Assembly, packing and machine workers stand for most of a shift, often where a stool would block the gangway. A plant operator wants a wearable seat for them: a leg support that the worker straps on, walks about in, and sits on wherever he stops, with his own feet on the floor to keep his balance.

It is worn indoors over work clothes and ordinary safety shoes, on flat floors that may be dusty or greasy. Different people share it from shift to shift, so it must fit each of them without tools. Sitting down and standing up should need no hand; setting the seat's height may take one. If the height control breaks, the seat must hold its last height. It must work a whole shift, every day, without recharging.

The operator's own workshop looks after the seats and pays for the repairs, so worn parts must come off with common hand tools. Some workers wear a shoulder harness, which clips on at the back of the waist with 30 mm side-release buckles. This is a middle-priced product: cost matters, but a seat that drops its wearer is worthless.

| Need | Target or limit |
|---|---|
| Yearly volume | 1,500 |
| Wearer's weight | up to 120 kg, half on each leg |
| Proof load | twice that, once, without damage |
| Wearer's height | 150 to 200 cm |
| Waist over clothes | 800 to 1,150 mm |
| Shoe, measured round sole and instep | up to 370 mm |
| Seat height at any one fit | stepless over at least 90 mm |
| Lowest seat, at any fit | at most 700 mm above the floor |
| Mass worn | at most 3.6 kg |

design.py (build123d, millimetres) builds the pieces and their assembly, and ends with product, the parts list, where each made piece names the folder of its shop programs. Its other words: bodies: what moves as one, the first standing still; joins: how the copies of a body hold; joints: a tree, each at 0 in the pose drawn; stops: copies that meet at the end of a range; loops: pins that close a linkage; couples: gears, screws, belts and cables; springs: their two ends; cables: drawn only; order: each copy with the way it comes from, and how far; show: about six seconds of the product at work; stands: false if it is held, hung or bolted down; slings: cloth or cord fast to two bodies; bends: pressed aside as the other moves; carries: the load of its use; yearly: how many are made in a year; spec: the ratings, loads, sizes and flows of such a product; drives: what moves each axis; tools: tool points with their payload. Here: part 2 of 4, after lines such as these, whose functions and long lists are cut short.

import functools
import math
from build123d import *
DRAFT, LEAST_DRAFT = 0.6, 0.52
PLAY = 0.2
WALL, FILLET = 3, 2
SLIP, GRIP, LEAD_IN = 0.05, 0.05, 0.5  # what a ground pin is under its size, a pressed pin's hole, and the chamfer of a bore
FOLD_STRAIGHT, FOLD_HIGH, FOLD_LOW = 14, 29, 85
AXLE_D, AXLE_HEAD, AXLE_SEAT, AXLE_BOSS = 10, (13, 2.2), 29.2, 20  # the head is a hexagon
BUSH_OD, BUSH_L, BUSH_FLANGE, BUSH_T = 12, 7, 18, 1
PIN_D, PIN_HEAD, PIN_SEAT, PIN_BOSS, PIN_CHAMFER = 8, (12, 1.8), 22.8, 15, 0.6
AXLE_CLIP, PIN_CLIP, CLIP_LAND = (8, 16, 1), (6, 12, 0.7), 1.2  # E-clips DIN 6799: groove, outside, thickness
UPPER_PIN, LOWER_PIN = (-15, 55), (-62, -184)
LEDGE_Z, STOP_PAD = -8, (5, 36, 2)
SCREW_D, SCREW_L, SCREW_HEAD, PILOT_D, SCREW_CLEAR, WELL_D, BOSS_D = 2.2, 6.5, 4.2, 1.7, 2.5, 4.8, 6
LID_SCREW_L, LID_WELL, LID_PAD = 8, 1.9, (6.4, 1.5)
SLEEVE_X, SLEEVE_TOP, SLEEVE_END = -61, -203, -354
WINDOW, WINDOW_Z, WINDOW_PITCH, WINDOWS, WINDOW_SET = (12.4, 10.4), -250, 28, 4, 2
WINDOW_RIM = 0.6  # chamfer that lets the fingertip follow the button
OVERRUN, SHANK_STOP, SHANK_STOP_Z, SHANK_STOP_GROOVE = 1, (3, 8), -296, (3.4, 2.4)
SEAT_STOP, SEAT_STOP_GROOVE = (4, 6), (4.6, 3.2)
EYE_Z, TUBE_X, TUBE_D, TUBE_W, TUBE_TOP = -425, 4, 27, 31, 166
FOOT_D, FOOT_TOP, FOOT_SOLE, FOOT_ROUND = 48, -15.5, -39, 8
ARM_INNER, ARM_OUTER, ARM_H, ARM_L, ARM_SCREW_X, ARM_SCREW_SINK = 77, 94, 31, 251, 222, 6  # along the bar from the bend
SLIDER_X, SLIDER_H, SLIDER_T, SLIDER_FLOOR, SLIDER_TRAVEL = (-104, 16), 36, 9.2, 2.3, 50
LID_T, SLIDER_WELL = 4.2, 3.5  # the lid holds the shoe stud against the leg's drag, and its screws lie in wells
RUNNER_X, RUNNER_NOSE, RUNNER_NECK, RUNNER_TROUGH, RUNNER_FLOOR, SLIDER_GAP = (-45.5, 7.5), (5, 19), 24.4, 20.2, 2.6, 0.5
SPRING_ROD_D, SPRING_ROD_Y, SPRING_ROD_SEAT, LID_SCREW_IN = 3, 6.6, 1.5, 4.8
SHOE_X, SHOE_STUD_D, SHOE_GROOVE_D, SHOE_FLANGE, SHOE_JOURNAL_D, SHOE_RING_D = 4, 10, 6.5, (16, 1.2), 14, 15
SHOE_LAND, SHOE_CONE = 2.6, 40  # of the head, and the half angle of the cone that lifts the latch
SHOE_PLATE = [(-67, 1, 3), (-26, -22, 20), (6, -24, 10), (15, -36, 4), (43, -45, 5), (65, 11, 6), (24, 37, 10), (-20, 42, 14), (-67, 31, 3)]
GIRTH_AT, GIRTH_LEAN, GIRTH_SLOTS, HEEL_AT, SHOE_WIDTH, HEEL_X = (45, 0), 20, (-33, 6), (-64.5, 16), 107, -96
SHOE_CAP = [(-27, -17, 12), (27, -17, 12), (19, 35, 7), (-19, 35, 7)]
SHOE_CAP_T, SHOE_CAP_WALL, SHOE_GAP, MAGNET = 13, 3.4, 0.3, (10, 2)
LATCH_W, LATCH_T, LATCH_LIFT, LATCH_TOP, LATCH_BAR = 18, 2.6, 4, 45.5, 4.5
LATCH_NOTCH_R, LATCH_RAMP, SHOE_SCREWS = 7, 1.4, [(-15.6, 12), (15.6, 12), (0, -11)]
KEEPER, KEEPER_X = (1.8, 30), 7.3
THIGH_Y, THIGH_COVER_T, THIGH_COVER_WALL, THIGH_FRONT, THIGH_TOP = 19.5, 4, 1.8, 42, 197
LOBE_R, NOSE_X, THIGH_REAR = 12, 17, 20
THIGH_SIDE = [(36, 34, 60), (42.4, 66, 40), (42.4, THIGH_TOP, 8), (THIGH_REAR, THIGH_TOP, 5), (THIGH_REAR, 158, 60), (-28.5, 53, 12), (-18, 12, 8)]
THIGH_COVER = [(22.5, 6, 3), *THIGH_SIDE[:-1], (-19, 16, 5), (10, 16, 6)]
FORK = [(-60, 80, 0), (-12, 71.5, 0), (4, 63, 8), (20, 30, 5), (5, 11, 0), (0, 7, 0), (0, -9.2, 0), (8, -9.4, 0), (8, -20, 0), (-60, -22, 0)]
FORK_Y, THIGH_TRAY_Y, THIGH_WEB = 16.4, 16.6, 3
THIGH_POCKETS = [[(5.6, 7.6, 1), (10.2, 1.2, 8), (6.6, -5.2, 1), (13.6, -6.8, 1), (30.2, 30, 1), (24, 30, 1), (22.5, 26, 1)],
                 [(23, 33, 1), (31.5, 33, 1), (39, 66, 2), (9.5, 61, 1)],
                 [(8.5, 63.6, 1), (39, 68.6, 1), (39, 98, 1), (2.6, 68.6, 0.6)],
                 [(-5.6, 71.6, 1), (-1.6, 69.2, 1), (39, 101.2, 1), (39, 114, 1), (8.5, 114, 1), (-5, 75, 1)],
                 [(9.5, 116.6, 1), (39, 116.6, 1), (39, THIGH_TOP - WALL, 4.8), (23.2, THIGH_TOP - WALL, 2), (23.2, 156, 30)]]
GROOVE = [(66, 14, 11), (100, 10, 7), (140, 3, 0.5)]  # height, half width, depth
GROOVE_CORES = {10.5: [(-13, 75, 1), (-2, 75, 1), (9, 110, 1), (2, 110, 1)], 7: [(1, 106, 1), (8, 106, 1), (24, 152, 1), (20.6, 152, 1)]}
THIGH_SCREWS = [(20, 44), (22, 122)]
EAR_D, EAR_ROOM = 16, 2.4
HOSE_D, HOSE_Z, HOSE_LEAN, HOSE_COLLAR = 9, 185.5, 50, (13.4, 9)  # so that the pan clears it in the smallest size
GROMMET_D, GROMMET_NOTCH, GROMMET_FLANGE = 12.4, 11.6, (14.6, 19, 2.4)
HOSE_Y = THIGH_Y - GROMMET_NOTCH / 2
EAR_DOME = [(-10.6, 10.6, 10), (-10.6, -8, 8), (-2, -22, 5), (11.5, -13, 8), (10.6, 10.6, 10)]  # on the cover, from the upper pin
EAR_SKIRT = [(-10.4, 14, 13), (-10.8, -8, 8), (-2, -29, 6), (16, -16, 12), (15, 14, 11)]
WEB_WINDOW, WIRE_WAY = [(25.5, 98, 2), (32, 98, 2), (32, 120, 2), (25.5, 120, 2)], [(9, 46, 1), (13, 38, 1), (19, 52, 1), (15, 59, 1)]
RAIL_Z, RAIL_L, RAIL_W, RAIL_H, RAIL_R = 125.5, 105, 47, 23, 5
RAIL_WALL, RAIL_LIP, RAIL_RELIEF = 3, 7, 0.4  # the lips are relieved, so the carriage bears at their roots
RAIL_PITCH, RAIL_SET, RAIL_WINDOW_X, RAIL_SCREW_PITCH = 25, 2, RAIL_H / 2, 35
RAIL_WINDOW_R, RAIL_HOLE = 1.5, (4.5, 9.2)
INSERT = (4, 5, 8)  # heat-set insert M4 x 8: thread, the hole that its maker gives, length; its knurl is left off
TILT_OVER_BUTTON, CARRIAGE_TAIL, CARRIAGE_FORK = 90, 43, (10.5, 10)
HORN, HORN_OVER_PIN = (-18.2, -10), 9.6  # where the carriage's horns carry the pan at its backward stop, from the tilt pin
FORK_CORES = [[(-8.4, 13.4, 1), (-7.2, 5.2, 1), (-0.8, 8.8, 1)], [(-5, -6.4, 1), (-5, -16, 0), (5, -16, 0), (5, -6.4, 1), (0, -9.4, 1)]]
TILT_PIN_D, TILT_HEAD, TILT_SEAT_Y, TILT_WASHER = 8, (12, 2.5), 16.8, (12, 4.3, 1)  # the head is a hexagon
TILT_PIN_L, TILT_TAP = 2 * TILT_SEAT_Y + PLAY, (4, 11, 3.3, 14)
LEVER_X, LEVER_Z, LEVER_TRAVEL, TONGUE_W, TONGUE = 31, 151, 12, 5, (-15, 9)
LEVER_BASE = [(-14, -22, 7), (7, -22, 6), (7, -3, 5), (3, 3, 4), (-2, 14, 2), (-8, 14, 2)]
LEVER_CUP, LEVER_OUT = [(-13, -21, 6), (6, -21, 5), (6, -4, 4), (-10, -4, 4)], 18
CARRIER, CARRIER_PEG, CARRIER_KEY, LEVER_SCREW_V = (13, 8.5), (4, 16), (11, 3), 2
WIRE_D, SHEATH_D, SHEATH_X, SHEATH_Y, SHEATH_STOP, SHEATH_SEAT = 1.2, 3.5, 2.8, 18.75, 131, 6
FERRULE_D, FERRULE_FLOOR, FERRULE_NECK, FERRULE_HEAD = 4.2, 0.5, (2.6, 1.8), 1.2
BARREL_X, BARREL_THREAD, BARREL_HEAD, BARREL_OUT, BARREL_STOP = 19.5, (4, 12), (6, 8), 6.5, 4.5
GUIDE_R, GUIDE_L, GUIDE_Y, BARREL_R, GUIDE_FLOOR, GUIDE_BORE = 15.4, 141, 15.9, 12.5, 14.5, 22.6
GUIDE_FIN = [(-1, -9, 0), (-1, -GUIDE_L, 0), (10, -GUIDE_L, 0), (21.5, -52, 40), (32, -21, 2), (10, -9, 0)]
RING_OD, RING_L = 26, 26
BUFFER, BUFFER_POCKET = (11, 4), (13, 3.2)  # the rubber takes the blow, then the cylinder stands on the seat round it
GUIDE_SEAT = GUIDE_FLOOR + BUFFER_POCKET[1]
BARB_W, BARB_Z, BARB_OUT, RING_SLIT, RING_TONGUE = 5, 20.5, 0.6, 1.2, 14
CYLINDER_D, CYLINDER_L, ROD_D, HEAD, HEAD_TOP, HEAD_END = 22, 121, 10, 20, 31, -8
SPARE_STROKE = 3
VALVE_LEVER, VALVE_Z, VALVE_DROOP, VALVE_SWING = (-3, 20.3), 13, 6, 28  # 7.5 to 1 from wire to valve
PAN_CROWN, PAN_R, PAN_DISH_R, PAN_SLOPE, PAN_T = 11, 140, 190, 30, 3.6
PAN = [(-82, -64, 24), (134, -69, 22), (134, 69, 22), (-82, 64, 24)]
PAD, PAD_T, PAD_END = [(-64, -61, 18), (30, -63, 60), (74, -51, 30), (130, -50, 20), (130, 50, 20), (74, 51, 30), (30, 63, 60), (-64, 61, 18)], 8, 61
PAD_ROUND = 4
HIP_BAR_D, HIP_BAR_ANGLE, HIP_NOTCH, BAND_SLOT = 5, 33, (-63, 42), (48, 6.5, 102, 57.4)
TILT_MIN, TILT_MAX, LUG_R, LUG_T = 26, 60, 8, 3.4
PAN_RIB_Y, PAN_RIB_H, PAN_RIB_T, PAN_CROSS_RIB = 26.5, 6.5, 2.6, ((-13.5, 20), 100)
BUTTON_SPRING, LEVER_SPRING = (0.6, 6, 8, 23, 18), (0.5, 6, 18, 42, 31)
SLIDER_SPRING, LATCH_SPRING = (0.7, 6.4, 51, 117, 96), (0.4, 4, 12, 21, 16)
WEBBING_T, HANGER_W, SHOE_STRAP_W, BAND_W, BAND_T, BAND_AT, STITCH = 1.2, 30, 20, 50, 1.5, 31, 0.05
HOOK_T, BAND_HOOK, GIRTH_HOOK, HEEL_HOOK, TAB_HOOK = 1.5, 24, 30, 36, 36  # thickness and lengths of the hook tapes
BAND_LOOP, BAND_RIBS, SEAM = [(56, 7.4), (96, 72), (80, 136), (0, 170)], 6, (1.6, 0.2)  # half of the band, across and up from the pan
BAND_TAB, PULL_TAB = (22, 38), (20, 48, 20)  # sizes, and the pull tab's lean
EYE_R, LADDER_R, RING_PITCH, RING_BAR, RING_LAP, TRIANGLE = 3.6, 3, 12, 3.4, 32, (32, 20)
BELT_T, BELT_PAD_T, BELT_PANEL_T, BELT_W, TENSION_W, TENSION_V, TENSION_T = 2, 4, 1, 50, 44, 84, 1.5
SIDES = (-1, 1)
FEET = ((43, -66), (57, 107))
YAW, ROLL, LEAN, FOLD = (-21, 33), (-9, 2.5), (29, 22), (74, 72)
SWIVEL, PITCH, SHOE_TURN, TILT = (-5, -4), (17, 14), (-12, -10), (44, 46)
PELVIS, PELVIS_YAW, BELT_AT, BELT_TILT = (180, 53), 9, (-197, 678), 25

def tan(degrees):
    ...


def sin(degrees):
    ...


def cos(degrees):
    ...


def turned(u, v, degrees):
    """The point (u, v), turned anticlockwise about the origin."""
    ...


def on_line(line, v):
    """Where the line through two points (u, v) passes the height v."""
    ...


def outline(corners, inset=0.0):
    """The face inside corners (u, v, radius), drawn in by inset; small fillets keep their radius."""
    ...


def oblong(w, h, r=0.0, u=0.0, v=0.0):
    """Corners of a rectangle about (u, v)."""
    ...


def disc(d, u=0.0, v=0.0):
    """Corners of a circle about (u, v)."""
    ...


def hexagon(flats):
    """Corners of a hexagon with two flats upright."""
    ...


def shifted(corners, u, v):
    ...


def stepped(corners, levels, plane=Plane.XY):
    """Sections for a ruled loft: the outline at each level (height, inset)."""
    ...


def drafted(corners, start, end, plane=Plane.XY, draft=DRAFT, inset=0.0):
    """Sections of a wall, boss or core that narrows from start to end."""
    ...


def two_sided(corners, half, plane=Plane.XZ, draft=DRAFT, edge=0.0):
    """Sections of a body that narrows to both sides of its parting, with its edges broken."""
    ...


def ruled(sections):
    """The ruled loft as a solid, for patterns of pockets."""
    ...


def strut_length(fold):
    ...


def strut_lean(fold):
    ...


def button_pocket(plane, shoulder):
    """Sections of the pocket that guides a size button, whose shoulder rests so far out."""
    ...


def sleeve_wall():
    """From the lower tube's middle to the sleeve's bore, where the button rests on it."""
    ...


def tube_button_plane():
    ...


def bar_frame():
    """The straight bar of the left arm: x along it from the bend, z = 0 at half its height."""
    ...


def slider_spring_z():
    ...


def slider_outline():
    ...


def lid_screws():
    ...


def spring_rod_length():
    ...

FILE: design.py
def make_shoe_slider():
    top, floor, rear = PLAY + SLIDER_T, PLAY + SLIDER_FLOOR, RUNNER_X[0] - SLIDER_TRAVEL
    with BuildPart() as slider:
        loft(stepped(slider_outline(), [(top, 0), (SLIDER_GAP + 1, 0.15), (SLIDER_GAP, 1.1)]), ruled=True)
        loft(drafted(slider_outline(), floor, top + 1, draft=-DRAFT, inset=WALL), ruled=True, mode=Mode.SUBTRACT)
        for at in lid_screws():
            loft(drafted(disc(BOSS_D - 0.6, *at), floor - 0.5, top - LID_PAD[1]), ruled=True)
        with Locations(*[(*at, top - LID_PAD[1]) for at in lid_screws()]):
            Cylinder((LID_PAD[0] + PLAY) / 2, 2 * LID_PAD[1], align=(Align.CENTER, Align.CENTER, Align.MIN), mode=Mode.SUBTRACT)
            Hole(PILOT_D / 2, LID_SCREW_L - LID_PAD[1])
        notches = oblong(spring_rod_length() + 2 * PLAY, SPRING_ROD_D + 0.1, 0, sum(SLIDER_X) / 2, SPRING_ROD_Y)
        loft(drafted(notches, slider_spring_z() - SPRING_ROD_D / 2, top + 1, draft=-DRAFT), ruled=True, mode=Mode.SUBTRACT)
        with Locations(((rear + RUNNER_X[1]) / 2, 0, 0)):
            Box(RUNNER_X[1] - rear, RUNNER_NECK + 2 * PLAY, 2 * floor + 1, mode=Mode.SUBTRACT)
    return slider.part


def make_spring_rod():
    with BuildPart() as rod:
        Cylinder(SPRING_ROD_D / 2, spring_rod_length())
    return rod.part


def lid_insert():
    """The shoe stud, where the lid is moulded round it."""
    return Pos(SHOE_X, 0, PLAY + SLIDER_T + LID_T) * make_shoe_stud()


def make_slider_lid():
    top = PLAY + SLIDER_T
    with BuildPart() as lid:
        loft(stepped(slider_outline(), [(top, 0), (top + LID_T - 0.8, 0.05), (top + LID_T, 0.8)]), ruled=True)
        for side in SIDES:  # pips that hold the rod down in its notches
            pip = oblong(SPRING_ROD_SEAT - 0.2, SPRING_ROD_D - 0.2, 0, sum(SLIDER_X) / 2 + side * (spring_rod_length() - SPRING_ROD_SEAT + 0.4) / 2, SPRING_ROD_Y)
            loft(drafted(pip, top + 0.5, slider_spring_z() + SPRING_ROD_D / 2 + 0.1), ruled=True)
        for at in lid_screws():  # pads that place the lid
            loft(drafted(disc(LID_PAD[0], *at), top + 0.5, top - LID_PAD[1], draft=1), ruled=True)
        with Locations(*[(*at, top + LID_T) for at in lid_screws()]):
            CounterBoreHole(SCREW_CLEAR / 2, WELL_D / 2, SLIDER_WELL, depth=2 * LID_T)
        add(lid_insert(), mode=Mode.SUBTRACT)
    return lid.part


def shoe_stud_profile():
    """From the slider's lid toward the shoe: flange, the groove that the lid fills, journal, latch groove, head and cone."""
    r, groove, flange, journal, back = SHOE_STUD_D / 2, SHOE_GROOVE_D / 2, SHOE_FLANGE[0] / 2, SHOE_JOURNAL_D / 2, -LID_T
    start, tip = SHOE_GAP + SHOE_CAP_WALL, SHOE_GAP + SHOE_CAP_T - 0.6
    end = start + LATCH_T + 2 * PLAY
    return [(0, back), (flange, back), (flange, back + SHOE_FLANGE[1]), (r, back + SHOE_FLANGE[1]), (r, 0),
            (journal, 0), (journal, start - LEAD_IN), (journal - LEAD_IN, start), (groove, start), (groove, end), (r, end), (r, end + SHOE_LAND),
            (r - (tip - end - SHOE_LAND) * tan(SHOE_CONE), tip), (0, tip)]


def make_shoe_stud():
    with BuildPart() as stud:
        with BuildSketch(Plane.XZ):
            Polygon(*shoe_stud_profile(), align=None)
        revolve(axis=Axis.Z)
    return stud.part


def make_latch_housing():
    """Shoe pieces have z from the housing's outer face toward the shoe, and y up."""
    top, inside = SHOE_CAP[2][1], SHOE_CAP_WALL
    with BuildPart() as housing:
        loft(stepped(SHOE_CAP, [(SHOE_CAP_T, 0), (1.6, 0.5), (0, 2)]), ruled=True)
        loft(drafted(SHOE_CAP, SHOE_CAP_T + 1, inside, draft=2, inset=2.2), ruled=True, mode=Mode.SUBTRACT)
        for side in (1, -1):
            loft(drafted(oblong(1.8, 18, 0, side * (LATCH_W / 2 + PLAY + 0.9), 9), inside - 0.5, SHOE_CAP_T - 2), ruled=True)
        loft(drafted(oblong(LATCH_W + 2 * PLAY, 8, 0, 0, top), inside, SHOE_CAP_T + 1, draft=-1), ruled=True, mode=Mode.SUBTRACT)
        loft(drafted(oblong(4, 2.4, 0, 0, 8 + LATCH_SPRING[4] + 1.2), inside - 0.5, SHOE_CAP_T - 2.5), ruled=True)
        for at in SHOE_SCREWS:
            loft(drafted(disc(BOSS_D - 0.6, *at), inside - 0.5, SHOE_CAP_T - LID_PAD[1]), ruled=True)
        with Locations(*[(*at, SHOE_CAP_T - LID_PAD[1]) for at in SHOE_SCREWS]):
            Hole(PILOT_D / 2, LID_SCREW_L - LID_PAD[1])
        with Locations(Rot(X=180)):
            CounterSinkHole((SHOE_JOURNAL_D + PLAY) / 2, (SHOE_JOURNAL_D + PLAY) / 2 + LEAD_IN, inside + 0.5, 90)
    return housing.part


def latch_bar():
    """The pull tab is sewn round it."""
    return Pos(0, LATCH_TOP - 2.4, SHOE_CAP_WALL + PLAY + LATCH_T / 2)


def latch_notch():
    """Sections of the flared notch, which meets the stud at its crown, and of the ramp on the side that the stud comes from."""
    face, r = SHOE_CAP_WALL + PLAY, LATCH_NOTCH_R
    return stepped(disc(2 * r, 0, SHOE_GROOVE_D / 2 - r), [(face - 1, -(LATCH_RAMP + 1) * tan(SHOE_CONE)), (face + LATCH_RAMP, 0), (face + LATCH_T + 1, 0)])


def make_latch():
    w, top, ear = LATCH_W / 2, SHOE_CAP[2][1], SHOE_CAP[2][1] - 2.5 - LATCH_LIFT
    half = [(w, 1, 1), (w, ear - 4, 0), (w + 3, ear - 4, 0.5), (w + 3, ear, 0.5), (w, ear, 0), (w, top + 0.2, 0), (w + 4.5, top + 0.2, 1),
            (w + 4.5, LATCH_TOP, 1)]
    with BuildPart() as latch:
        with BuildSketch(Plane.XY.offset(SHOE_CAP_WALL + PLAY)):
            add(outline(half + [(-u, v, r) for u, v, r in half[::-1]]))
            with Locations((0, 8)):
                Rectangle(4.6, LATCH_SPRING[4] + 2.8, align=(Align.CENTER, Align.MIN), mode=Mode.SUBTRACT)
            with Locations((0, LATCH_TOP - 6.4)):
                Rectangle(PULL_TAB[0] + 1, 8, align=(Align.CENTER, Align.MIN), mode=Mode.SUBTRACT)
        extrude(amount=LATCH_T)
        loft(latch_notch(), ruled=True, mode=Mode.SUBTRACT)
        with Locations(latch_bar() * Rot(Y=90)):
            Cylinder(LATCH_BAR / 2, PULL_TAB[0] + 3)
    return latch.part


def girth_frame():
    """On the left shoe plate, with y along the strap that goes round instep and sole."""
    return Pos(*GIRTH_AT) * Rot(Z=-GIRTH_LEAN)


@functools.cache
def make_shoe_plate_left():
    back = SHOE_CAP_T + WALL
    with BuildPart() as plate:
        loft(stepped(SHOE_PLATE, [(SHOE_CAP_T, 0), (back - 0.8, 0.05), (back, 0.8)]), ruled=True)
        for x in (-1, 1):  # tongues that place the housing
            loft(drafted(oblong(8, 1.8, 0, x * 8.5, SHOE_CAP[0][1] + 3.3), SHOE_CAP_T + 0.5, SHOE_CAP_T - LID_PAD[1]), ruled=True)
        for at in SHOE_SCREWS:
            loft(drafted(disc(LID_PAD[0], *at), SHOE_CAP_T + 0.5, SHOE_CAP_T - LID_PAD[1], draft=1), ruled=True)
        with Locations(*[(*at, back) for at in SHOE_SCREWS]):
            CounterBoreHole(SCREW_CLEAR / 2, WELL_D / 2, LID_WELL, depth=2 * WALL)
        keepers = [(oblong(*KEEPER, 0, side * KEEPER_X, 2 + KEEPER[1] / 2), LATCH_T + 2 * PLAY) for side in SIDES]
        keepers += [(oblong(KEEPER[0], LATCH_SPRING[4] - 2, 0, 0, 8 + LATCH_SPRING[4] / 2), LATCH_SPRING[1] + 2 * PLAY)]
        keepers += [(disc(SHOE_RING_D), LATCH_T + 2 * PLAY)]
        for keeper, room in keepers:  # they hold the latch and its spring down against the stud's cone
            loft(drafted(keeper, SHOE_CAP_T + 0.5, SHOE_CAP_WALL + room), ruled=True)
        with Locations(Location((0, 0, SHOE_CAP_T + MAGNET[1]), (180, 0, 0))):  # one bore seats the magnet and bears the stud's head
            Cylinder((SHOE_STUD_D + PLAY) / 2, SHOE_CAP_T, align=(Align.CENTER, Align.CENTER, Align.MIN), mode=Mode.SUBTRACT)
        with BuildSketch(Plane.XY.offset(SHOE_CAP_T)):
            with Locations(*[girth_frame() * Pos(0, v) for v in GIRTH_SLOTS]):
                RectangleRounded(SHOE_STRAP_W + 1.5, 4.5, 1)
            with Locations((HEEL_AT[0] + 4.6, HEEL_AT[1])):
                RectangleRounded(4.5, SHOE_STRAP_W + 1.5, 1)
        extrude(amount=WALL, mode=Mode.SUBTRACT)
    return plate.part


def make_shoe_plate_right():
    with BuildPart() as plate:
        add(mirror(make_shoe_plate_left(), Plane.YZ, mode=Mode.PRIVATE))
    return plate.part


def thigh_side():
    """The frame's outline, with the nose that meets the stop pad when the knee is straight."""
    face = LEDGE_Z + STOP_PAD[2]
    return [(*turned(0, face, -FOLD_STRAIGHT), 0), (*turned(NOSE_X + 0.5, face, -FOLD_STRAIGHT), 1), *THIGH_SIDE]


def groove_sections(reach):
    """The V groove in the thigh's rear face, and reach behind it."""
    rear = (THIGH_SIDE[4][:2], THIGH_SIDE[5][:2])
    return [Plane.XY.offset(z) * outline([(x - reach, -half - 3, 0), (x - 0.5, -half, 0), (x + deep, -half / 3, 0), (x + deep, half / 3, 0),
                                          (x - 0.5, half, 0), (x - reach, half + 3, 0)])
            for z, half, deep in GROOVE for x in [on_line(rear, z)]]


@functools.cache
def fork_core():
    """The room for the guide tube between the thigh's ears."""
    with BuildPart() as core:
        loft(drafted(oblong(2 * FORK_Y, 200), 22, -60, Plane.YZ, -LEAST_DRAFT, inset=0.2), ruled=True)
        extrude(Plane.XZ * outline(FORK), 30, both=True, mode=Mode.INTERSECT)
        loft(groove_sections(70), ruled=True)
    return core.part


def rail_screws():
    return [RAIL_Z + k * RAIL_SCREW_PITCH for k in (-1, 0, 1)]


def hose_outlet():
    """In the thigh's rear face, with z along the hose."""
    return Pos(THIGH_REAR, HOSE_Y, HOSE_Z) * Rot(Y=-HOSE_LEAN)


def make_hose_grommet():
    """With z along the hose. The thigh's rear wall lies aslant between its collar and its flange."""
    (width, high, thick), (collar, out), wall = GROMMET_FLANGE, HOSE_COLLAR, WALL + 2 * PLAY
    outside = Plane(origin=(0, 0, 0), x_dir=(0, 1, 0), z_dir=(-cos(HOSE_LEAN), 0, sin(HOSE_LEAN)))
    with BuildPart() as grommet:
        revolve(Plane.XZ * outline([(0, -out, 0), (collar / 2, -out, 0), (collar / 2, out - 3, 3), (HOSE_D / 2 + 1, out, 0), (0, out, 0)]), Axis.Z)
        split(bisect_by=outside, keep=Keep.TOP)
        extrude(Plane.XY.offset(out / 2) * outline(disc(GROMMET_D)), -3 * out)
        split(bisect_by=outside.offset(-wall - thick), keep=Keep.TOP)
        extrude(outside.offset(-wall) * outline(oblong(width, high, 3, 0, (wall + 0.5) / tan(HOSE_LEAN))), -thick)
        Cylinder(HOSE_D / 2, 8 * out, mode=Mode.SUBTRACT)
    return grommet.part

def make_thigh_frame():
    rail_end, ledge = RAIL_Z - RAIL_L / 2, THIGH_FRONT + RAIL_WALL - PLAY  # the rail stands on the ledge, the carriage passes over it
    with BuildPart() as pockets:
        for pocket in THIGH_POCKETS:
            loft(drafted(pocket, PIN_SEAT + 2, THIGH_WEB / 2, Plane.XZ), ruled=True)
        tray = [(8, 59, 1), (23, 33, 1), (31.6, 33, 1), (39.2, 66, 2), *THIGH_POCKETS[4][2:4], (23.2, 157, 30), (-13, 78, 2), (-10, 75, 1)]
        loft(drafted(tray, THIGH_Y + 1, THIGH_TRAY_Y, Plane.XZ, inset=-0.1), ruled=True)
        loft(drafted(WIRE_WAY, THIGH_Y + 1, 5, Plane.XZ), ruled=True)
        for floor, core in GROOVE_CORES.items():
            loft(drafted(core, THIGH_Y + 1, floor, Plane.XZ), ruled=True)
        for at in THIGH_SCREWS:
            loft(drafted(disc(BOSS_D - 0.6, *at), 0, PIN_SEAT + 3, Plane.XZ), ruled=True, mode=Mode.SUBTRACT)
        keeper = oblong(THIGH_FRONT, WALL, 0, THIGH_FRONT / 2 + 5, SHEATH_STOP - SHEATH_SEAT / 2)  # it shuts the sheaths into the cover's comb
        loft(drafted(keeper, 0, THIGH_TRAY_Y, Plane.XZ), ruled=True, mode=Mode.SUBTRACT)
        with Locations(*[Location((THIGH_FRONT - 6, 0, z), (0, 90, 0)) for z in rail_screws()]):
            Cylinder(5, 12, mode=Mode.SUBTRACT)
    with BuildPart() as thigh:
        loft(drafted(thigh_side(), 0, THIGH_Y, Plane.XZ), ruled=True)
        loft(drafted(disc(2 * LOBE_R), 0, THIGH_Y + THIGH_COVER_T, Plane.XZ), ruled=True)
        loft(drafted(disc(EAR_D, *UPPER_PIN), THIGH_Y - 1, PIN_SEAT, Plane.XZ, 2), ruled=True)
        loft(drafted([(40, rail_end - 8, 0), (ledge, rail_end - 4, 1), (ledge, rail_end, 0), (40, rail_end, 0)], 0, 14, Plane.XZ), ruled=True)
        add(pockets.part, mode=Mode.SUBTRACT)
        loft(drafted(WEB_WINDOW, THIGH_Y, 0, Plane.XZ), ruled=True, mode=Mode.SUBTRACT)
        with Locations(*[Plane.XZ * Pos(x, z, THIGH_Y) for x, z in THIGH_SCREWS]):
            Hole(PILOT_D / 2, SCREW_L + 1)
        with Locations(Plane.XZ.offset(THIGH_Y + THIGH_COVER_T)):
            Hole(BUSH_OD / 2, BUSH_L)
        loft(drafted(disc(BUSH_OD - 0.4), THIGH_Y, 0, Plane.XZ, 1), ruled=True, mode=Mode.SUBTRACT)
        mirror(about=Plane.XZ)
        add(fork_core(), mode=Mode.SUBTRACT)
        with Locations((THIGH_FRONT, 0, rail_end)):  # seat of the rail
            Box(10, 60, 200, align=(Align.MIN, Align.CENTER, Align.MIN), mode=Mode.SUBTRACT)
        with Locations(*[Location((THIGH_FRONT, 0, z), (0, 90, 0)) for z in rail_screws()]):
            Hole(INSERT[1] / 2, INSERT[2] + 1.5)
        half = GROMMET_NOTCH / 2
        notch = [(-half, -half, 5), (half, -half, 5), *((side * (half + 0.2), 2 * half, 0) for side in (1, -1))]
        extrude(hose_outlet() * outline(notch), 9, both=True, mode=Mode.SUBTRACT)
        with Locations(Plane.XZ * Pos(*UPPER_PIN, PIN_SEAT)):
            CounterSinkHole(PIN_D / 2 + 0.05, PIN_D / 2 + 0.05 + LEAD_IN, 2 * PIN_SEAT + 1, 90)
    return thigh.part


@functools.cache
def make_thigh_cover_right():
    face, ceiling = THIGH_Y + THIGH_COVER_T, THIGH_Y + THIGH_COVER_T - THIGH_COVER_WALL
    ear, roof = shifted(EAR_DOME, *UPPER_PIN), PIN_SEAT + EAR_ROOM + THIGH_COVER_WALL
    with BuildPart() as cover:
        loft(stepped(THIGH_COVER, [(THIGH_Y, 0.42), (THIGH_Y + 1.4, 0.5), (face, 3)], Plane.XZ), ruled=True)
        loft(stepped(shifted(EAR_SKIRT, *UPPER_PIN), [(THIGH_Y, 0), (face - 0.2, 0.3)], Plane.XZ)
             + stepped(ear, [(face + 1.4, 0.9), (roof - 0.8, 2.2), (roof, 4)], Plane.XZ), ruled=True)
        loft(stepped(THIGH_COVER, [(THIGH_Y - 1, 1.9), (THIGH_Y + 0.6, 2.1), (ceiling, 3.6)], Plane.XZ), ruled=True, mode=Mode.SUBTRACT)
        loft(stepped(ear, [(THIGH_Y - 1, 2.1), (PIN_SEAT + 0.1, 2.3), (PIN_SEAT + EAR_ROOM, 4.2)], Plane.XZ), ruled=True, mode=Mode.SUBTRACT)
        for x, z in THIGH_SCREWS:
            loft(drafted(disc(BOSS_D + 1.6, x, z), ceiling + 0.5, THIGH_Y, Plane.XZ, 3), ruled=True)
        with Locations(*[Plane.XZ * Pos(x, z, face) for x, z in THIGH_SCREWS]):
            CounterBoreHole(SCREW_CLEAR / 2, WELL_D / 2, THIGH_COVER_T - 1.6, depth=6)
    return cover.part


def make_thigh_cover_left():
    with BuildPart() as cover:
        add(mirror(make_thigh_cover_right(), Plane.XZ, mode=Mode.PRIVATE))
    return cover.part


def tongue(play=0.0, travel=0.0):
    """Corners of the lever's tongue, or of the slot that it runs in."""
    return oblong(TONGUE_W + 2 * play, TONGUE[1] - TONGUE[0] + travel, 1, 0, (sum(TONGUE) + travel) / 2)


def make_lever_cover():
    ceiling, comb = THIGH_Y + THIGH_COVER_T - THIGH_COVER_WALL, SHEATH_STOP - SHEATH_SEAT
    seat, coil = LEVER_Z + TONGUE[1] + LEVER_SPRING[4], LEVER_SPRING[1] + 3 * PLAY
    with BuildPart() as cover:
        add(make_thigh_cover_right())
        extrude(Plane.XZ * outline(shifted(tongue(PLAY, LEVER_TRAVEL), LEVER_X, LEVER_Z)), 2 * THIGH_Y, mode=Mode.SUBTRACT)
        body, high = SHEATH_SEAT + FERRULE_FLOOR, SHEATH_SEAT + FERRULE_FLOOR + FERRULE_NECK[1] - SLIP
        loft(drafted(oblong(13, high, 0.5, LEVER_X, comb + high / 2), ceiling + 0.5, THIGH_TRAY_Y + PLAY, Plane.XZ), ruled=True)
        for side in SIDES:  # each slot narrows to a fork round the ferrule's neck
            for d, length in ((FERRULE_D, body), (FERRULE_NECK[0], high + 1)):
                slot = oblong(d + 0.1, length + 1, 0, LEVER_X + side * SHEATH_X, comb + (length - 1) / 2)
                loft(drafted(slot, SHEATH_Y + d / 2 + 0.1, THIGH_TRAY_Y - 1, Plane.XZ, -DRAFT), ruled=True, mode=Mode.SUBTRACT)
        # A cup with a lead-in seats the lever's spring, so the cover goes on with the spring held
        loft(drafted(oblong(coil + 3, 8, 1, LEVER_X, seat - 2), ceiling + 0.5, ceiling - CARRIER[1] - 0.5, Plane.XZ), ruled=True)
        levels = [(ceiling - 1.2, 0), (ceiling - CARRIER[1] + 0.5, -0.08), (ceiling - CARRIER[1] - 0.6, -0.6)]
        loft(stepped(oblong(coil, 10, 0, LEVER_X, seat - 5), levels, Plane.XZ), ruled=True, mode=Mode.SUBTRACT)
    return cover.part


def make_height_lever():
    """From the cover's outer face, with y up the thigh."""
    inside, (key, deep) = -THIGH_COVER_WALL - PLAY, CARRIER_KEY
    with BuildPart() as lever:
        loft(stepped(LEVER_BASE, [(PLAY, 0), (2, 0.1), (2.8, 0.8)]), ruled=True)
        loft(stepped(LEVER_CUP, [(2, 0), (LEVER_OUT - 1, 1.2), (LEVER_OUT, 1.8)]), ruled=True)
        loft(drafted(LEVER_CUP, LEVER_OUT + 1, 2.8, draft=0.6, inset=3.1), ruled=True, mode=Mode.SUBTRACT)
        loft(drafted(tongue(), PLAY + 0.5, inside), ruled=True)
        loft(drafted(oblong(TONGUE_W - PLAY, key, 1, 0, LEVER_SCREW_V), inside + 0.5, inside - deep), ruled=True)
        with Locations(Location((0, LEVER_SCREW_V, inside - deep), (180, 0, 0))):
            Hole(PILOT_D / 2, LID_SCREW_L - 1.4)
    return lever.part


def make_wire_carrier():
    """In the height lever's coordinates. The nipples' nest opens toward the cover, which shuts them in."""
    (w, thick), (key, deep), length = CARRIER, CARRIER_KEY, TONGUE[1] - TONGUE[0]
    top, wire = -THIGH_COVER_WALL - PLAY, SHEATH_Y - THIGH_Y - THIGH_COVER_T
    middle = top - thick / 2
    with BuildPart() as carrier:
        loft(two_sided(oblong(w, length, 1.5, 0, sum(TONGUE) / 2), thick / 2, Plane.XY.offset(middle)), ruled=True)
        with Locations(Location((0, TONGUE[1] - 0.5, middle), (-90, 0, 0))):
            Cylinder(CARRIER_PEG[0] / 2, CARRIER_PEG[1], align=(Align.CENTER, Align.CENTER, Align.MIN))
        hollows = [(oblong(TONGUE_W, key + PLAY, 1, 0, LEVER_SCREW_V), top - deep), (oblong(w - 3.6, 6, 0.5, 0, TONGUE[0] + 6), wire - 2)]
        hollows += [(oblong(WIRE_D + PLAY, 8, 0, side * SHEATH_X, TONGUE[0]), wire - WIRE_D / 2 - 0.1) for side in SIDES]
        for hollow, floor in hollows:
            loft(drafted(hollow, floor, top + 1, draft=-1), ruled=True, mode=Mode.SUBTRACT)
        loft(drafted(oblong(w - 4, key - 1, 1, 0, LEVER_SCREW_V), top - deep - 2, top - thick - 1, draft=-1), ruled=True, mode=Mode.SUBTRACT)
        with Locations((0, LEVER_SCREW_V, top)):
            Hole(SCREW_CLEAR / 2)
    return carrier.part


def guide_bore():
    """With the buffer's pocket in its floor."""
    return (ruled(drafted(disc(GUIDE_BORE), -GUIDE_SEAT, -GUIDE_L - 30, draft=-LEAST_DRAFT))
            + ruled(drafted(disc(BUFFER_POCKET[0]), -GUIDE_FLOOR, -GUIDE_SEAT - 1, draft=-1)))


def make_guide_tube():
    head = [(-BARREL_R, BARREL_R, BARREL_R), (-BARREL_R, -GUIDE_FLOOR + 1, 0), (BARREL_R, -GUIDE_FLOOR + 1, 0), (BARREL_R, BARREL_R, BARREL_R)]
    with BuildPart() as fins:
        loft(two_sided(GUIDE_FIN, GUIDE_Y - 0.2, edge=0.5), ruled=True)
        loft(drafted(oblong(2 * GUIDE_Y - 5.6, 2 * GUIDE_L, 0, 0, -GUIDE_L), -5, 40, Plane.YZ, -DRAFT), ruled=True, mode=Mode.SUBTRACT)
    with BuildPart() as tube:
        revolve(Plane.XZ * outline([(0, -GUIDE_L, 0), (GUIDE_R - 0.6, -GUIDE_L, 0), (GUIDE_R, 0.6 - GUIDE_L, 0), (GUIDE_R, -GUIDE_FLOOR - 12, 20),
                                    (GUIDE_R - 1.6, -GUIDE_FLOOR + 3.5, 1.5), (0, -GUIDE_FLOOR + 3.5, 0)]), Axis.Z)
        loft(two_sided(head, GUIDE_Y, draft=1, edge=0.6), ruled=True)
        add(fins.part)
        places = [turned(0, 8.3, 45 * (k + 0.5)) for k in range(8)] + [(x, 4.4 - GUIDE_FLOOR) for x in (-8.6, 8.6)]
        cores = [ruled(drafted(oblong(4.3, 4.3, 1.6, *at), side * (GUIDE_Y + 1), side * 1.5, Plane.XZ, 1)) for side in (1, -1) for at in places]
        cores += [ruled(drafted(oblong(9, 3.4, 1, 0, 1.2 - GUIDE_FLOOR), side * (GUIDE_Y + 1), side * (BUFFER_POCKET[0] / 2 + WALL), Plane.XZ, 1)) for side in (1, -1)]
        cores += [ruled(drafted(disc(PIN_D + 0.22), side * 5, side * (GUIDE_Y + 1), Plane.XZ, -1)) for side in (1, -1)]
        add(cores, mode=Mode.SUBTRACT)  # the barrel is cored between hub and rim
        add(guide_bore(), mode=Mode.SUBTRACT)
        loft(drafted(disc(RING_OD), RING_L - GUIDE_L, -GUIDE_L - 1, draft=-LEAST_DRAFT), ruled=True, mode=Mode.SUBTRACT)
        window = oblong(BARB_W + 1, 4, 0, 0, BARB_Z + 2 - GUIDE_L)
        loft(two_sided(window, GUIDE_Y + 1, draft=-DRAFT), ruled=True, mode=Mode.SUBTRACT)
        with Locations(Plane.XZ):
            Cylinder(PIN_D / 2 + 0.1, 3 * GUIDE_Y, mode=Mode.SUBTRACT)
    return tube.part


def ring_bore():
    """From its lead-in upward."""
    r = CYLINDER_D / 2 + 0.12
    return [(r + 0.9, 0), (r + 0.22, 1.5), (r, RING_L)]


def make_guide_ring():
    outer = RING_OD / 2 - SLIP
    with BuildPart() as ring:
        with BuildSketch(Plane.XZ):
            Polygon((outer + RING_L * tan(LEAST_DRAFT), 0), (outer + tan(LEAST_DRAFT), RING_L - 1), (outer - 0.4, RING_L), *ring_bore()[::-1], align=None)
        revolve(axis=Axis.Z)
        tip = RING_OD / 2 + BARB_OUT
        barb = [(outer - 1, BARB_Z, 0), (tip, BARB_Z, 0), (tip, BARB_Z + 0.8, 0), (outer - 1, RING_L - 0.5, 0)]
        for side in SIDES:  # two barbed tongues snap into the guide tube; the cylinder then keeps them out
            extrude(Plane.YZ * outline([(side * u, v, r) for u, v, r in barb]), BARB_W / 2, both=True)
            loft(two_sided(oblong(RING_SLIT, 2 * RING_TONGUE, 0, side * (BARB_W / 2 + RING_SLIT), RING_L), RING_OD, draft=-DRAFT), ruled=True,
                 mode=Mode.SUBTRACT)
    return ring.part


def make_buffer():
    with BuildPart() as buffer:
        Cylinder(BUFFER[0] / 2, BUFFER[1], align=(Align.CENTER, Align.CENTER, Align.MIN))
    return buffer.part


def rod_top():
    """From the release head's eye to the top of the piston."""
    return strut_length(FOLD_LOW) - GUIDE_SEAT - 30


def collar_top():
    """At the lowest seat the cylinder stands on the rod's stop collar, before its piston bottoms."""
    return strut_length(FOLD_LOW) - GUIDE_SEAT - CYLINDER_L


def make_gas_spring_cylinder():
    """Hangs from z = 0; the oil and gas chamber lies above the piston."""
    r, stroke = CYLINDER_D / 2, strut_length(FOLD_HIGH) - strut_length(FOLD_LOW)
    with BuildPart() as cylinder:
        with BuildSketch(Plane.XZ):
            Polygon((0, 0), (r - 1.5, 0), (r, -1.5), (r, 2 - CYLINDER_L), (r - 2, -CYLINDER_L), (ROD_D / 2 + 0.05, -CYLINDER_L),
                    (ROD_D / 2 + 0.05, -42 - stroke), (r - 1.5, -42 - stroke), (r - 1.5, SPARE_STROKE - 30), (0, SPARE_STROKE - 30), align=None)
        revolve(axis=Axis.Z)
    return cylinder.part


def make_gas_spring_rod():
    """With its release head, whose eye is the origin; the arm in front is tapped for the barrel adjuster."""
    with BuildPart() as rod:
        extrude(Plane.XZ * outline([(-HEAD / 2, HEAD_END, 7), (HEAD / 2, HEAD_END, 7), (HEAD / 2, HEAD_TOP - 4, 0),
                                    (BARREL_X + 3.5, HEAD_TOP - 4, 0), (BARREL_X + 3.5, HEAD_TOP, 0.5), (-HEAD / 2, HEAD_TOP, 2)]),
                                    HEAD / 2, both=True)
        with Locations((0, 0, VALVE_Z + 1.5)):
            Box(HEAD + 2, 8.6, 14, mode=Mode.SUBTRACT)
        with BuildSketch(Plane.XZ):
            Circle(PIN_D / 2 + 0.05)
            with Locations((VALVE_LEVER[0], VALVE_Z)):
                Circle(1.55)
        extrude(amount=HEAD, both=True, mode=Mode.SUBTRACT)
        with Locations((BARREL_X, 0, HEAD_TOP)):
            Hole(BARREL_THREAD[0] / 2, 5)
        with BuildSketch(Plane.XZ):
            Polygon((0, HEAD_TOP), (8, HEAD_TOP), (8, collar_top()), (ROD_D / 2, collar_top()), (ROD_D / 2, rod_top() - 12),
                    (CYLINDER_D / 2 - 1.55, rod_top() - 12), (CYLINDER_D / 2 - 1.55, rod_top()), (0, rod_top()), align=None)
        revolve(axis=Axis.Z)
    return rod.part


def valve_lever_frame():
    """At its pivot, with x along the lever at rest."""
    return Pos(VALVE_LEVER[0], 0, VALVE_Z) * Rot(Y=VALVE_DROOP)


def make_gas_spring_lever():
    pivot, end = VALVE_LEVER
    with BuildPart() as lever:
        with Locations(valve_lever_frame()):
            with Locations(((end - pivot - 3) / 2, 0, 0)):
                Box(end - pivot + 3, 8, 3.2)
            Cylinder(1.5, HEAD, rotation=(90, 0, 0))
        with Locations((0, 0, VALVE_Z + 3)):  # stud that presses the valve's pin
            Cylinder(1.4, 5)
    return lever.part


def ferrule_profile(play=0.0):
    """From its head to its mouth; the sheath's end lies on z = 0."""
    r, (neck, long) = FERRULE_D / 2 + play, FERRULE_NECK
    shoulder, chin = -FERRULE_FLOOR, -FERRULE_FLOOR - long
    return [(0, chin - FERRULE_HEAD - play), (r, chin - FERRULE_HEAD - play), (r, chin + play), (neck / 2 + play, chin + play),
            (neck / 2 + play, shoulder), (r, shoulder), (r, SHEATH_SEAT), (0, SHEATH_SEAT)]


def make_ferrule():
    """The dents of its crimp are left off"""
    with BuildPart() as ferrule:
        with BuildSketch(Plane.XZ):
            Polygon(*ferrule_profile(), align=None)
        revolve(axis=Axis.Z)
        with Locations((0, 0, SHEATH_SEAT)):
            CounterBoreHole(WIRE_D / 2 + 0.2, SHEATH_D / 2, SHEATH_SEAT)
    return ferrule.part


def make_barrel_adjuster():
    """The hexagon stands on z = 0. It is swaged into the ferrule's neck, and turns on it."""
    (d, length), (flats, high) = BARREL_THREAD, BARREL_HEAD
    with BuildPart() as barrel:
        extrude(outline(hexagon(flats)), high)
        Cylinder(d / 2, length, align=(Align.CENTER, Align.CENTER, Align.MAX))
        Hole(WIRE_D / 2 + 0.3)
        with BuildSketch(Plane.XZ):
            Polygon(*((r, z + BARREL_STOP) for r, z in ferrule_profile(SLIP)), align=None)
        revolve(axis=Axis.Z, mode=Mode.SUBTRACT)
    return barrel.part


def pin_profile(d, seat, clip):
    """From under the head, through both seats and past the groove of its clip to the tip."""
    r, groove, start = (d - SLIP) / 2, clip[0] / 2, 2 * seat + PLAY
    end = start + clip[2] + SLIP
    tip = end + CLIP_LAND
    return [(r, 0), (r, start), (groove, start), (groove, end), (r, end), (r, tip - PIN_CHAMFER), (r - PIN_CHAMFER, tip), (0, tip)]


def headed_pin(profile, head, sides=None):
    """The head lies under z = 0; its fillet finds room in the bore's lead-in."""
    with BuildPart() as pin:
        with BuildSketch(Plane.XZ):
            Polygon((0, 0), *profile, align=None)
        revolve(axis=Axis.Z)
        with BuildSketch():
            RegularPolygon(head[0] / 2, sides, major_radius=False) if sides else Circle(head[0] / 2)
        extrude(amount=-head[1])
        fillet(pin.edges().filter_by(GeomType.CIRCLE).filter_by_position(Axis.Z, 0, 0).sort_by(SortBy.RADIUS)[0], LEAD_IN)
    return pin.part


def make_knee_axle():
    return headed_pin(pin_profile(AXLE_D, AXLE_SEAT, AXLE_CLIP), AXLE_HEAD, 6)


def make_strut_pin():
    return headed_pin(pin_profile(PIN_D, PIN_SEAT, PIN_CLIP), PIN_HEAD)


def rail_section():
    """Across the rail: its back lies on v = 0."""
    w, under = RAIL_W / 2, RAIL_H - RAIL_WALL
    half = [(w, 0, 1), (w, RAIL_H, 1.5), (w - RAIL_LIP, RAIL_H, 0.5), (w - RAIL_LIP, under + RAIL_RELIEF, 0.5), (w - RAIL_WALL - 1, under, 0),
            (w - RAIL_WALL, under, 0.8), (w - RAIL_WALL, RAIL_WALL, 0.8)]
    return half + [(-u, v, r) for u, v, r in half[::-1]]


def rail_windows():
    return [(k - (WINDOWS - 1) / 2) * RAIL_PITCH for k in range(WINDOWS)]


def seat_stop_seat():
    """On the rail's plain wall, under the head of the screw whose tip runs in the carriage's groove."""
    return Pos(0, RAIL_W / 2, RAIL_WINDOW_X) * Rot(X=-90)


def make_seat_rail():
    """Along x with its back on z = 0; turned end for end it serves the other leg."""
    with BuildPart() as rail:
        extrude(Plane.YZ * outline(rail_section()), RAIL_L / 2, both=True)
        side = oblong(RAIL_L, RAIL_H + 20, RAIL_R, 0, RAIL_H / 2 - 10)
        extrude(Plane.XZ * outline(side), RAIL_W, both=True, mode=Mode.INTERSECT)
        with BuildSketch(Plane.XZ.offset(RAIL_W / 2 - RAIL_WALL - 1)):
            with Locations(*[(x, RAIL_WINDOW_X) for x in rail_windows()]):
                RectangleRounded(*WINDOW, RAIL_WINDOW_R)
        extrude(amount=RAIL_WALL + 2, mode=Mode.SUBTRACT)
        chamfer([edge for rim in rail.faces().sort_by(Axis.Y)[0].inner_wires() for edge in rim.edges()], WINDOW_RIM)
        with Locations(*[(z - RAIL_Z, 0, RAIL_WALL) for z in rail_screws()]):
            CounterSinkHole(RAIL_HOLE[0] / 2, RAIL_HOLE[1] / 2, counter_sink_angle=90)
        with Locations(seat_stop_seat()):
            Hole(SEAT_STOP[0] / 2, RAIL_WALL + 1)
    return rail.part


def carriage_button_plane(side):
    return Plane((RAIL_WINDOW_X - RAIL_H / 2, 0, -TILT_OVER_BUTTON), (0, 0, 1), (0, side, 0))


def carriage_outline():
    """Its top slants up into the horn, on which the pan rests at the backward stop."""
    front, end = RAIL_H / 2 - RAIL_WALL - PLAY, -TILT_OVER_BUTTON - CARRIAGE_TAIL
    tip, root = (turned(u, HORN_OVER_PIN, TILT_MAX - 90) for u in HORN)
    brow = on_line((tip[::-1], root[::-1]), front)
    return [(-front, end, 1.5), (front, end, 1.5), (front, brow, 7), (*tip, 0.9), (tip[0], 10, 4), (-front, 2, 4)]


def fork_slide():
    """Sections of the room for the pan's lugs."""
    gap, root = CARRIAGE_FORK
    return drafted(oblong(2 * gap, 40, 0, 0, 20 - root), RAIL_H, -RAIL_H, Plane.YZ, -DRAFT, inset=RAIL_H * tan(DRAFT))


def make_seat_carriage():
    """From the tilt pin, in the thigh's directions. Both sides are alike, so it serves either leg."""
    half, end, root = RAIL_W / 2 - RAIL_WALL - PLAY, -TILT_OVER_BUTTON - CARRIAGE_TAIL, CARRIAGE_FORK[1]
    (width, deep), reach = SEAT_STOP_GROOVE, rail_windows()[-1] + OVERRUN + SEAT_STOP[0] / 2
    cells = [(-root - WALL, reach + WALL - TILT_OVER_BUTTON), (reach - TILT_OVER_BUTTON, 11 - TILT_OVER_BUTTON), (-11 - TILT_OVER_BUTTON, -reach - TILT_OVER_BUTTON)]
    with BuildPart() as carriage:
        loft(two_sided(carriage_outline(), half, draft=LEAST_DRAFT, edge=0.7), ruled=True)
        for side in (1, -1):
            loft(drafted(hexagon(TILT_HEAD[0] + 0.3), side * TILT_SEAT_Y, side * (half + 1), Plane.XZ, -1), ruled=True, mode=Mode.SUBTRACT)
            for top, bottom in cells:
                loft(drafted(oblong(10, top - bottom, 2, 0, (top + bottom) / 2), side * half, side * WALL / 2, Plane.XZ), ruled=True, mode=Mode.SUBTRACT)
            for core in FORK_CORES:
                loft(drafted(core, side * half, side * (CARRIAGE_FORK[0] + WALL + 1), Plane.XZ, inset=0.1), ruled=True, mode=Mode.SUBTRACT)
            loft(drafted(oblong(width, 30, 0, 0, -TILT_OVER_BUTTON), side * (half - deep), side * (half + 1), Plane.XZ, -1), ruled=True, mode=Mode.SUBTRACT)
            loft(button_pocket(carriage_button_plane(side), half + PLAY), ruled=True, mode=Mode.SUBTRACT)
        loft(fork_slide(), ruled=True, mode=Mode.SUBTRACT)
        with Locations(*[Plane.XZ * Rot(Y=turn) * Pos(Z=TILT_SEAT_Y) for turn in (0, 180)]):
            CounterSinkHole((TILT_PIN_D + PLAY) / 2, (TILT_PIN_D + PLAY) / 2 + LEAD_IN, TILT_SEAT_Y, 90)
    return carriage.part


def make_tilt_pin():
    length, (tap, tapped, drill, drilled) = TILT_PIN_L, TILT_TAP
    with BuildPart() as pin:
        with BuildSketch(Plane.XZ):
            r = TILT_PIN_D / 2
            Polygon((0, 0), (r, 0), (r, length - 0.4), (r - 0.4, length), (tap / 2, length), (tap / 2, length - tapped), (drill / 2, length - tapped),
                    (drill / 2, length - drilled), (0, length - drilled - drill / 2 / tan(59)), align=None)
        revolve(axis=Axis.Z)
        with BuildSketch():
            RegularPolygon(TILT_HEAD[0] / 2, 6, major_radius=False)
        extrude(amount=-TILT_HEAD[1])
    return pin.part


def plain_tube(outside, bore, length):
    with BuildPart() as tube:
        with BuildSketch():
            Circle(outside / 2)
            Circle(bore / 2, mode=Mode.SUBTRACT)
        extrude(amount=length)
    return tube.part


def spring_tube(spring):
    wire, outer, _, _, fitted = spring
    return plain_tube(outer, outer - 2 * wire, fitted)


def make_button_spring():
    return spring_tube(BUTTON_SPRING)


def make_lever_spring():
    return spring_tube(LEVER_SPRING)


def make_slider_spring():
    return spring_tube(SLIDER_SPRING)


def make_latch_spring():
    return spring_tube(LATCH_SPRING)


def saddle(low, high):
    """The seat's double curve, between two heights over the pan's underside."""
    centre = PAN_CROWN + PAN_DISH_R
    arc = lambda h: [(y, centre - math.sqrt((PAN_DISH_R - h) ** 2 - y * y)) for y in (-90, 0, 90)]
    with BuildSketch(Plane.YZ) as section:
        with BuildLine():
            ThreePointArc(*arc(low))
            ThreePointArc(*arc(high))
            Line(arc(low)[0], arc(high)[0])
            Line(arc(low)[2], arc(high)[2])
        make_face()
    hinge = Axis((0, 0, PAN_CROWN - PAN_R), (0, -1, 0))
    front = section.sketch.face().rotate(hinge, -PAN_SLOPE)
    with BuildPart() as body:
        revolve(front, hinge, PAN_SLOPE + 50)
        extrude(front, 120, dir=(cos(PAN_SLOPE), 0, -sin(PAN_SLOPE)))
    return body.part


def on_slope(along, up):
    """A place on the straight front part of the seat pan, so far over its underside."""
    return Pos(Z=PAN_CROWN - PAN_R) * Rot(Y=PAN_SLOPE) * Pos(along, 0, PAN_R + up)


def lug_outline():
    """Round about the tilt pin; its toe meets the carriage at the forward stop."""
    root, front = CARRIAGE_FORK[1], RAIL_H / 2 - RAIL_WALL - PLAY
    at = lambda along: turned(along, front, -TILT_MIN)
    heel = -LUG_R * tan(TILT_MAX / 2)
    return [(heel, -LUG_R, LUG_R), (LUG_R, -LUG_R, LUG_R), (*at(root / 2 + 0.2), 0), (*at(24), 2), (58, -1, 0), (58, 20, 0),
            (heel - (20 + LUG_R) / tan(TILT_MAX), 20, 0)]


def hip_bar():
    x, z = turned(0, PAN_R + PAN_T / 2 + 0.6, HIP_BAR_ANGLE)
    return Pos(x, 0, z + PAN_CROWN - PAN_R)


def make_seat_pan():
    with BuildPart() as ribs:
        for y in (-1, 0, 1):
            middle = y * (CARRIAGE_FORK[0] - PLAY - LUG_T / 2 - 0.2)
            loft(drafted(oblong(130, LUG_T, 0, 0, middle), 20, -15, draft=LEAST_DRAFT, inset=-0.2), ruled=True)
        extrude(Plane.XZ * outline(lug_outline()), 20, both=True, mode=Mode.INTERSECT)
        add(saddle(PAN_T / 2, 40), mode=Mode.SUBTRACT)
    with BuildPart() as grid:
        for side, x in zip(SIDES, PAN_CROSS_RIB[0]):
            loft(drafted(oblong(124, PAN_RIB_T, 0, 0, side * PAN_RIB_Y), 20, -22, draft=LEAST_DRAFT, inset=-0.2), ruled=True)
            loft(drafted(oblong(PAN_RIB_T, PAN_CROSS_RIB[1], 0, x), 20, 0, draft=LEAST_DRAFT, inset=-0.1), ruled=True)
        inner, outer = CARRIAGE_FORK[0] - 2 * PLAY, RAIL_W / 2 - RAIL_WALL + PLAY
        for side in SIDES:  # flat seats for the carriage's horns, let into the rear cross rib
            seat = oblong(HORN[1] - HORN[0] + 1, outer - inner, 0, sum(HORN) / 2, side * (inner + outer) / 2)
            loft(drafted(seat, HORN_OVER_PIN, -HORN_OVER_PIN, draft=-1), ruled=True, mode=Mode.SUBTRACT)
            loft(drafted(seat, HORN_OVER_PIN, 2 * HORN_OVER_PIN, draft=-1), ruled=True)
        add(saddle(-PAN_RIB_H, PAN_T / 3), mode=Mode.INTERSECT)
        with Locations(Plane.XZ):  # the tilt pin's head passes under the side ribs
            Cylinder(TILT_HEAD[0] / 2 / cos(30) + 2 * PLAY, 3 * PAN_RIB_Y, mode=Mode.SUBTRACT)
    with BuildPart() as pan:
        add(saddle(0, PAN_T))
        extrude(outline(PAN), 80, both=True, mode=Mode.INTERSECT)
        add([ribs.part, grid.part])
        with Locations(Plane.XZ):
            Cylinder(TILT_PIN_D / 2 + 0.1, 40, mode=Mode.SUBTRACT)
        length, width, x, y = BAND_SLOT
        with BuildSketch():
            with Locations((x, y), (x, -y)):
                RectangleRounded(length, width, 1.5)
            with Locations((HIP_NOTCH[0] - 20, 0)):
                RectangleRounded(40, HIP_NOTCH[1], 2)
        extrude(amount=45, both=True, mode=Mode.SUBTRACT)
        with Locations(hip_bar() * Rot(X=90)):  # the seat strap's eye turns on this bar
            Cylinder(HIP_BAR_D / 2, HIP_NOTCH[1] + 10)
    return pan.part


def make_seat_pad():
    with BuildPart() as pad:
        add(saddle(PAN_T, PAN_T + PAD_T))
        loft(drafted(PAD, -30, 50, draft=2, inset=-1.5), ruled=True, mode=Mode.INTERSECT)
        split(bisect_by=Plane(on_slope(PAD_END, 0).position, z_dir=(cos(PAN_SLOPE), 0, -sin(PAN_SLOPE))), keep=Keep.BOTTOM)
        top = [face for face in pad.faces() if face.normal_at().Z > 0.6]
        fillet([edge for face in top for edge in face.edges() if sum(edge in other.edges() for other in top) == 1], PAD_ROUND)
    return pad.part

class Leg:
    """Where the links of the right (0) or left (1) leg stand."""

    def __init__(self, k):
        self.k, self.side, self.name, self.fold = k, SIDES[k], ("right", "left")[k], FOLD[k]
        upright = cos(ROLL[k]) * cos(LEAN[k])
        height = FOOT_ROUND + (FOOT_D / 2 - FOOT_ROUND) * math.sqrt(1 - upright**2)
        self.tube = Pos(*FEET[k], height) * Rot(Z=YAW[k]) * Rot(X=ROLL[k]) * Rot(Y=LEAN[k]) * Pos(Z=-FOOT_SOLE - FOOT_ROUND)
        self.shank = self.tube * Pos(TUBE_X - SLEEVE_X, 0, -EYE_Z)
        self.thigh = self.shank * Rot(Y=-self.fold)
        self.strut = self.shank * Pos(LOWER_PIN[0], 0, LOWER_PIN[1]) * Rot(Y=strut_lean(self.fold))
        self.guide = self.strut * Pos(Z=strut_length(self.fold))
        self.rail = self.thigh * Location(Plane((THIGH_FRONT, 0, RAIL_Z), (0, 0, self.side), (1, 0, 0)))
        self.carriage = self.thigh * Pos(THIGH_FRONT + RAIL_H / 2, 0, RAIL_Z + rail_windows()[RAIL_SET] + TILT_OVER_BUTTON)
        self.pan = self.carriage * Rot(Y=90 - TILT[k])
        self.shank_button = self.tube * Location(tube_button_plane()) * Pos(Z=sleeve_wall())
        self.seat_button = self.carriage * Location(carriage_button_plane(self.side)) * Pos(Z=RAIL_W / 2 - RAIL_WALL)
        self.lever = self.thigh * Location(Plane.XZ) * Pos(LEVER_X, LEVER_Z, THIGH_Y + THIGH_COVER_T)
        self.collar = self.tube * Rot(Z=SWIVEL[k])
        self.arm = self.collar * Rot(Y=-PITCH[k])
        self.bar = self.arm * bar_frame() * Pos(X=ARM_SCREW_X)
        self.slider = self.bar * Location(Plane((0, self.side * ARM_INNER, 0), (self.side, 0, 0), (0, -self.side, 0))) * Rot(Z=90 - 90 * self.side)
        self.stud = self.slider * Pos(SHOE_X, 0, PLAY + SLIDER_T + LID_T)
        self.shoe = self.stud * Pos(Z=SHOE_GAP) * Rot(Z=90 - 90 * self.side + self.side * SHOE_TURN[k])
        self.cylinder = self.guide * Pos(Z=-GUIDE_SEAT)


def beside(frame, x, z, side, y):
    """A place on the right (-1) or left (1) of a link, with z pointing out of it."""
    return frame * Pos(x, side * y, z) * Rot(X=-90 * side)


def blend(rows, s, column):
    """A column of a table at s, eased from row to row."""
    for a, b in zip(rows, rows[1:]):
        if s <= b[0]:
            t = max(s - a[0], 0) / (b[0] - a[0])
            return a[column] + (b[column] - a[column]) * t * t * (3 - 2 * t)
    return rows[-1][column]


class Strap:
    """A length of textile as it is worn: runs and bends of its middle layer. A skewed bend also turns it aside, though it is cut straight.
    It starts at its own origin, along x with z square to it; place says where that lies, and at where it has got to."""

    def __init__(self, place, width, thick, edges=None, seams=()):
        self.place, self.width, self.thick, self.edges, self.seams = place, width, thick, edges, seams
        self.steps, self.end, self.length = [], Location(), 0

    @property
    def at(self):
        return self.place * self.end

    @staticmethod
    def move(angle, size, skew, share=1.0):
        if not angle:
            return Pos(X=size * share)
        r, drift = math.copysign(size, angle), size * math.radians(abs(angle)) * share * tan(skew)
        return Rot(Z=-skew) * Pos(0, drift, r) * Rot(Y=-angle * share) * Pos(Z=-r) * Rot(Z=skew)

    def along(self, index, share=0.0):
        """The place part way along one of its steps."""
        *shape, frame = self.steps[index][:4]
        return self.place * frame * self.move(*shape, share)

    def bend(self, angle, radius, skew=0):
        length = radius * math.radians(abs(angle)) / cos(skew) if angle else radius
        self.steps.append((angle, radius, skew, self.end, self.length, length))
        self.end, self.length = self.end * self.move(angle, radius, skew), self.length + length
        return self

    def run(self, length):
        return self.bend(0, length) if length > 0.01 else self

    def follow(self, plan, outside=0.0):
        """Runs and bends, so far outside their line."""
        for item in plan:
            self.bend(item[0], item[1] + outside, *item[2:]) if isinstance(item, tuple) else self.run(item)
        return self

    def through(self, points, radii):
        """On through points in its plane of bending; it heads for the first already, and rounds the corners."""
        for corner, following, radius in zip(points, points[1:], radii):
            way = (self.at.inverse() * Pos(following)).position - (self.at.inverse() * Pos(corner)).position
            angle = math.degrees(math.atan2(way.Z, way.X))
            self.run((corner - self.at.position).length - radius * tan(abs(angle) / 2)).bend(angle, radius)
        return self.run((points[-1] - self.at.position).length)

    def reversed(self):
        """The same strap from its other end."""
        strap = Strap(self.at * Rot(Z=180), self.width, self.thick, seams=self.seams)
        for step in self.steps[::-1]:
            strap.bend(*step[:3])
        return strap

    def back_along(self, place, steps, offset, length):
        """It lies face to face on steps that came the other way, offset along their z."""
        goal = self.length + length
        for angle, radius, skew, frame, _, _ in (step for step in steps[::-1] if step[0]):
            x, y, _ = (self.at.inverse() * place * frame * self.move(angle, radius, skew)).position
            self.run(min(x + y * tan(skew), goal - self.length))
            radius -= offset * math.copysign(1, angle)
            room = math.degrees((goal - self.length) * cos(skew) / radius)
            if room > 0.1:
                self.bend(-math.copysign(min(abs(angle), room), angle), radius, -skew)
        return self.run(goal - self.length)

    def eye(self, side, lap, radius=EYE_R, back=45, long=0, gap=STITCH):
        """It turns round a bar that lies radius above (1) or below (-1) it, and laps back on itself."""
        steps, small, layer = list(self.steps), 2 * self.thick, self.thick + gap
        slope = (radius * (1 + cos(back)) - small * (1 - cos(back)) - layer) / sin(back)
        self.follow([(side * 180, radius), long, (side * back, radius)] if long else [(side * (180 + back), radius)])
        return self.run(slope).bend(-side * back, small).back_along(self.place, steps, side * layer, lap)

    def hook_tape(self, side, length):
        """Sewn on one face of its end."""
        offset = side * ((self.thick + HOOK_T) / 2 + STITCH)
        return Strap(self.at * Pos(Z=offset) * Rot(Y=180), self.width, HOOK_T).back_along(self.place, self.steps, offset, length)

    def span(self, s):
        return (blend(self.edges, s, 1), blend(self.edges, s, 2)) if self.edges else (-self.width / 2, self.width / 2)

    def sections(self, index):
        """They lie along the line of a bend; seams and woven ribs are furrows in the outer face."""
        angle, size, skew, frame, start, length = self.steps[index]
        count = max(2, 2 * math.ceil(abs(angle) / 20), math.ceil(length / 5) if self.edges else 0) if angle or self.edges else 1
        skews = [0] + [step[2] for step in self.steps] + [0]
        for k in range(count + 1):
            (low, high), face = self.span(start + length * k / count), -self.thick / 2
            slant = tan(skew if angle else skews[index + 2 * (k == count)])
            furrows = [(low + y + j * SEAM[0] / 2, face + SEAM[1] * (j == 0)) for y in self.seams for j in (-1, 0, 1)]
            corners = [(low, face), *furrows, (high, face), (high, -face), (low, -face)]
            yield frame * self.move(angle, size, skew, k / count) * Wire.make_polygon([(y * slant, y, z) for y, z in corners])

    def part(self):
        skin, ends = [], []
        for index, (angle, size, skew, frame, _, _) in enumerate(self.steps):
            wires = list(self.sections(index))
            if angle and not skew and not self.edges:
                solid = Solid.revolve(Face(wires[0]), abs(angle), Axis((0, 0, math.copysign(size, angle)), (0, -angle, 0)).located(frame))
            else:
                solid = Solid.make_loft(wires, ruled=len(wires) == 2)
            ends += [Face(wires[0]), Face(wires[-1])]
            skin += [face for face in solid.faces() if all((face.center() - end.center()).length > 0.01 for end in ends[-2:])]
        with BuildPart() as strap:
            add(Solid(Shell(skin + [ends[0], ends[-1]])), clean=False)
        return strap.part


def frame_at(origin, along, normal):
    return Location(Plane(origin, along, normal))


def direction(frame, *local):
    return (frame * Pos(*local)).position - frame.position


def pelvis():
    return Pos(*PELVIS) * Rot(Z=PELVIS_YAW)


def belt_frame():
    """The lower edge of the belt, in the middle of the back; x forward."""
    return pelvis() * Pos(BELT_AT[0], 0, BELT_AT[1]) * Rot(Y=-BELT_TILT)


def belt_place(side, items, outside, v=TENSION_V):
    """A frame that heads round the right (-1) or left (1) hip with z toward the wearer, after the given items of a plan."""
    start = belt_frame() * frame_at((0, 0, v), (0, side, 0), (1, 0, 0))
    return Strap(start, 0, 0).follow(items).at * Pos(Z=-outside)
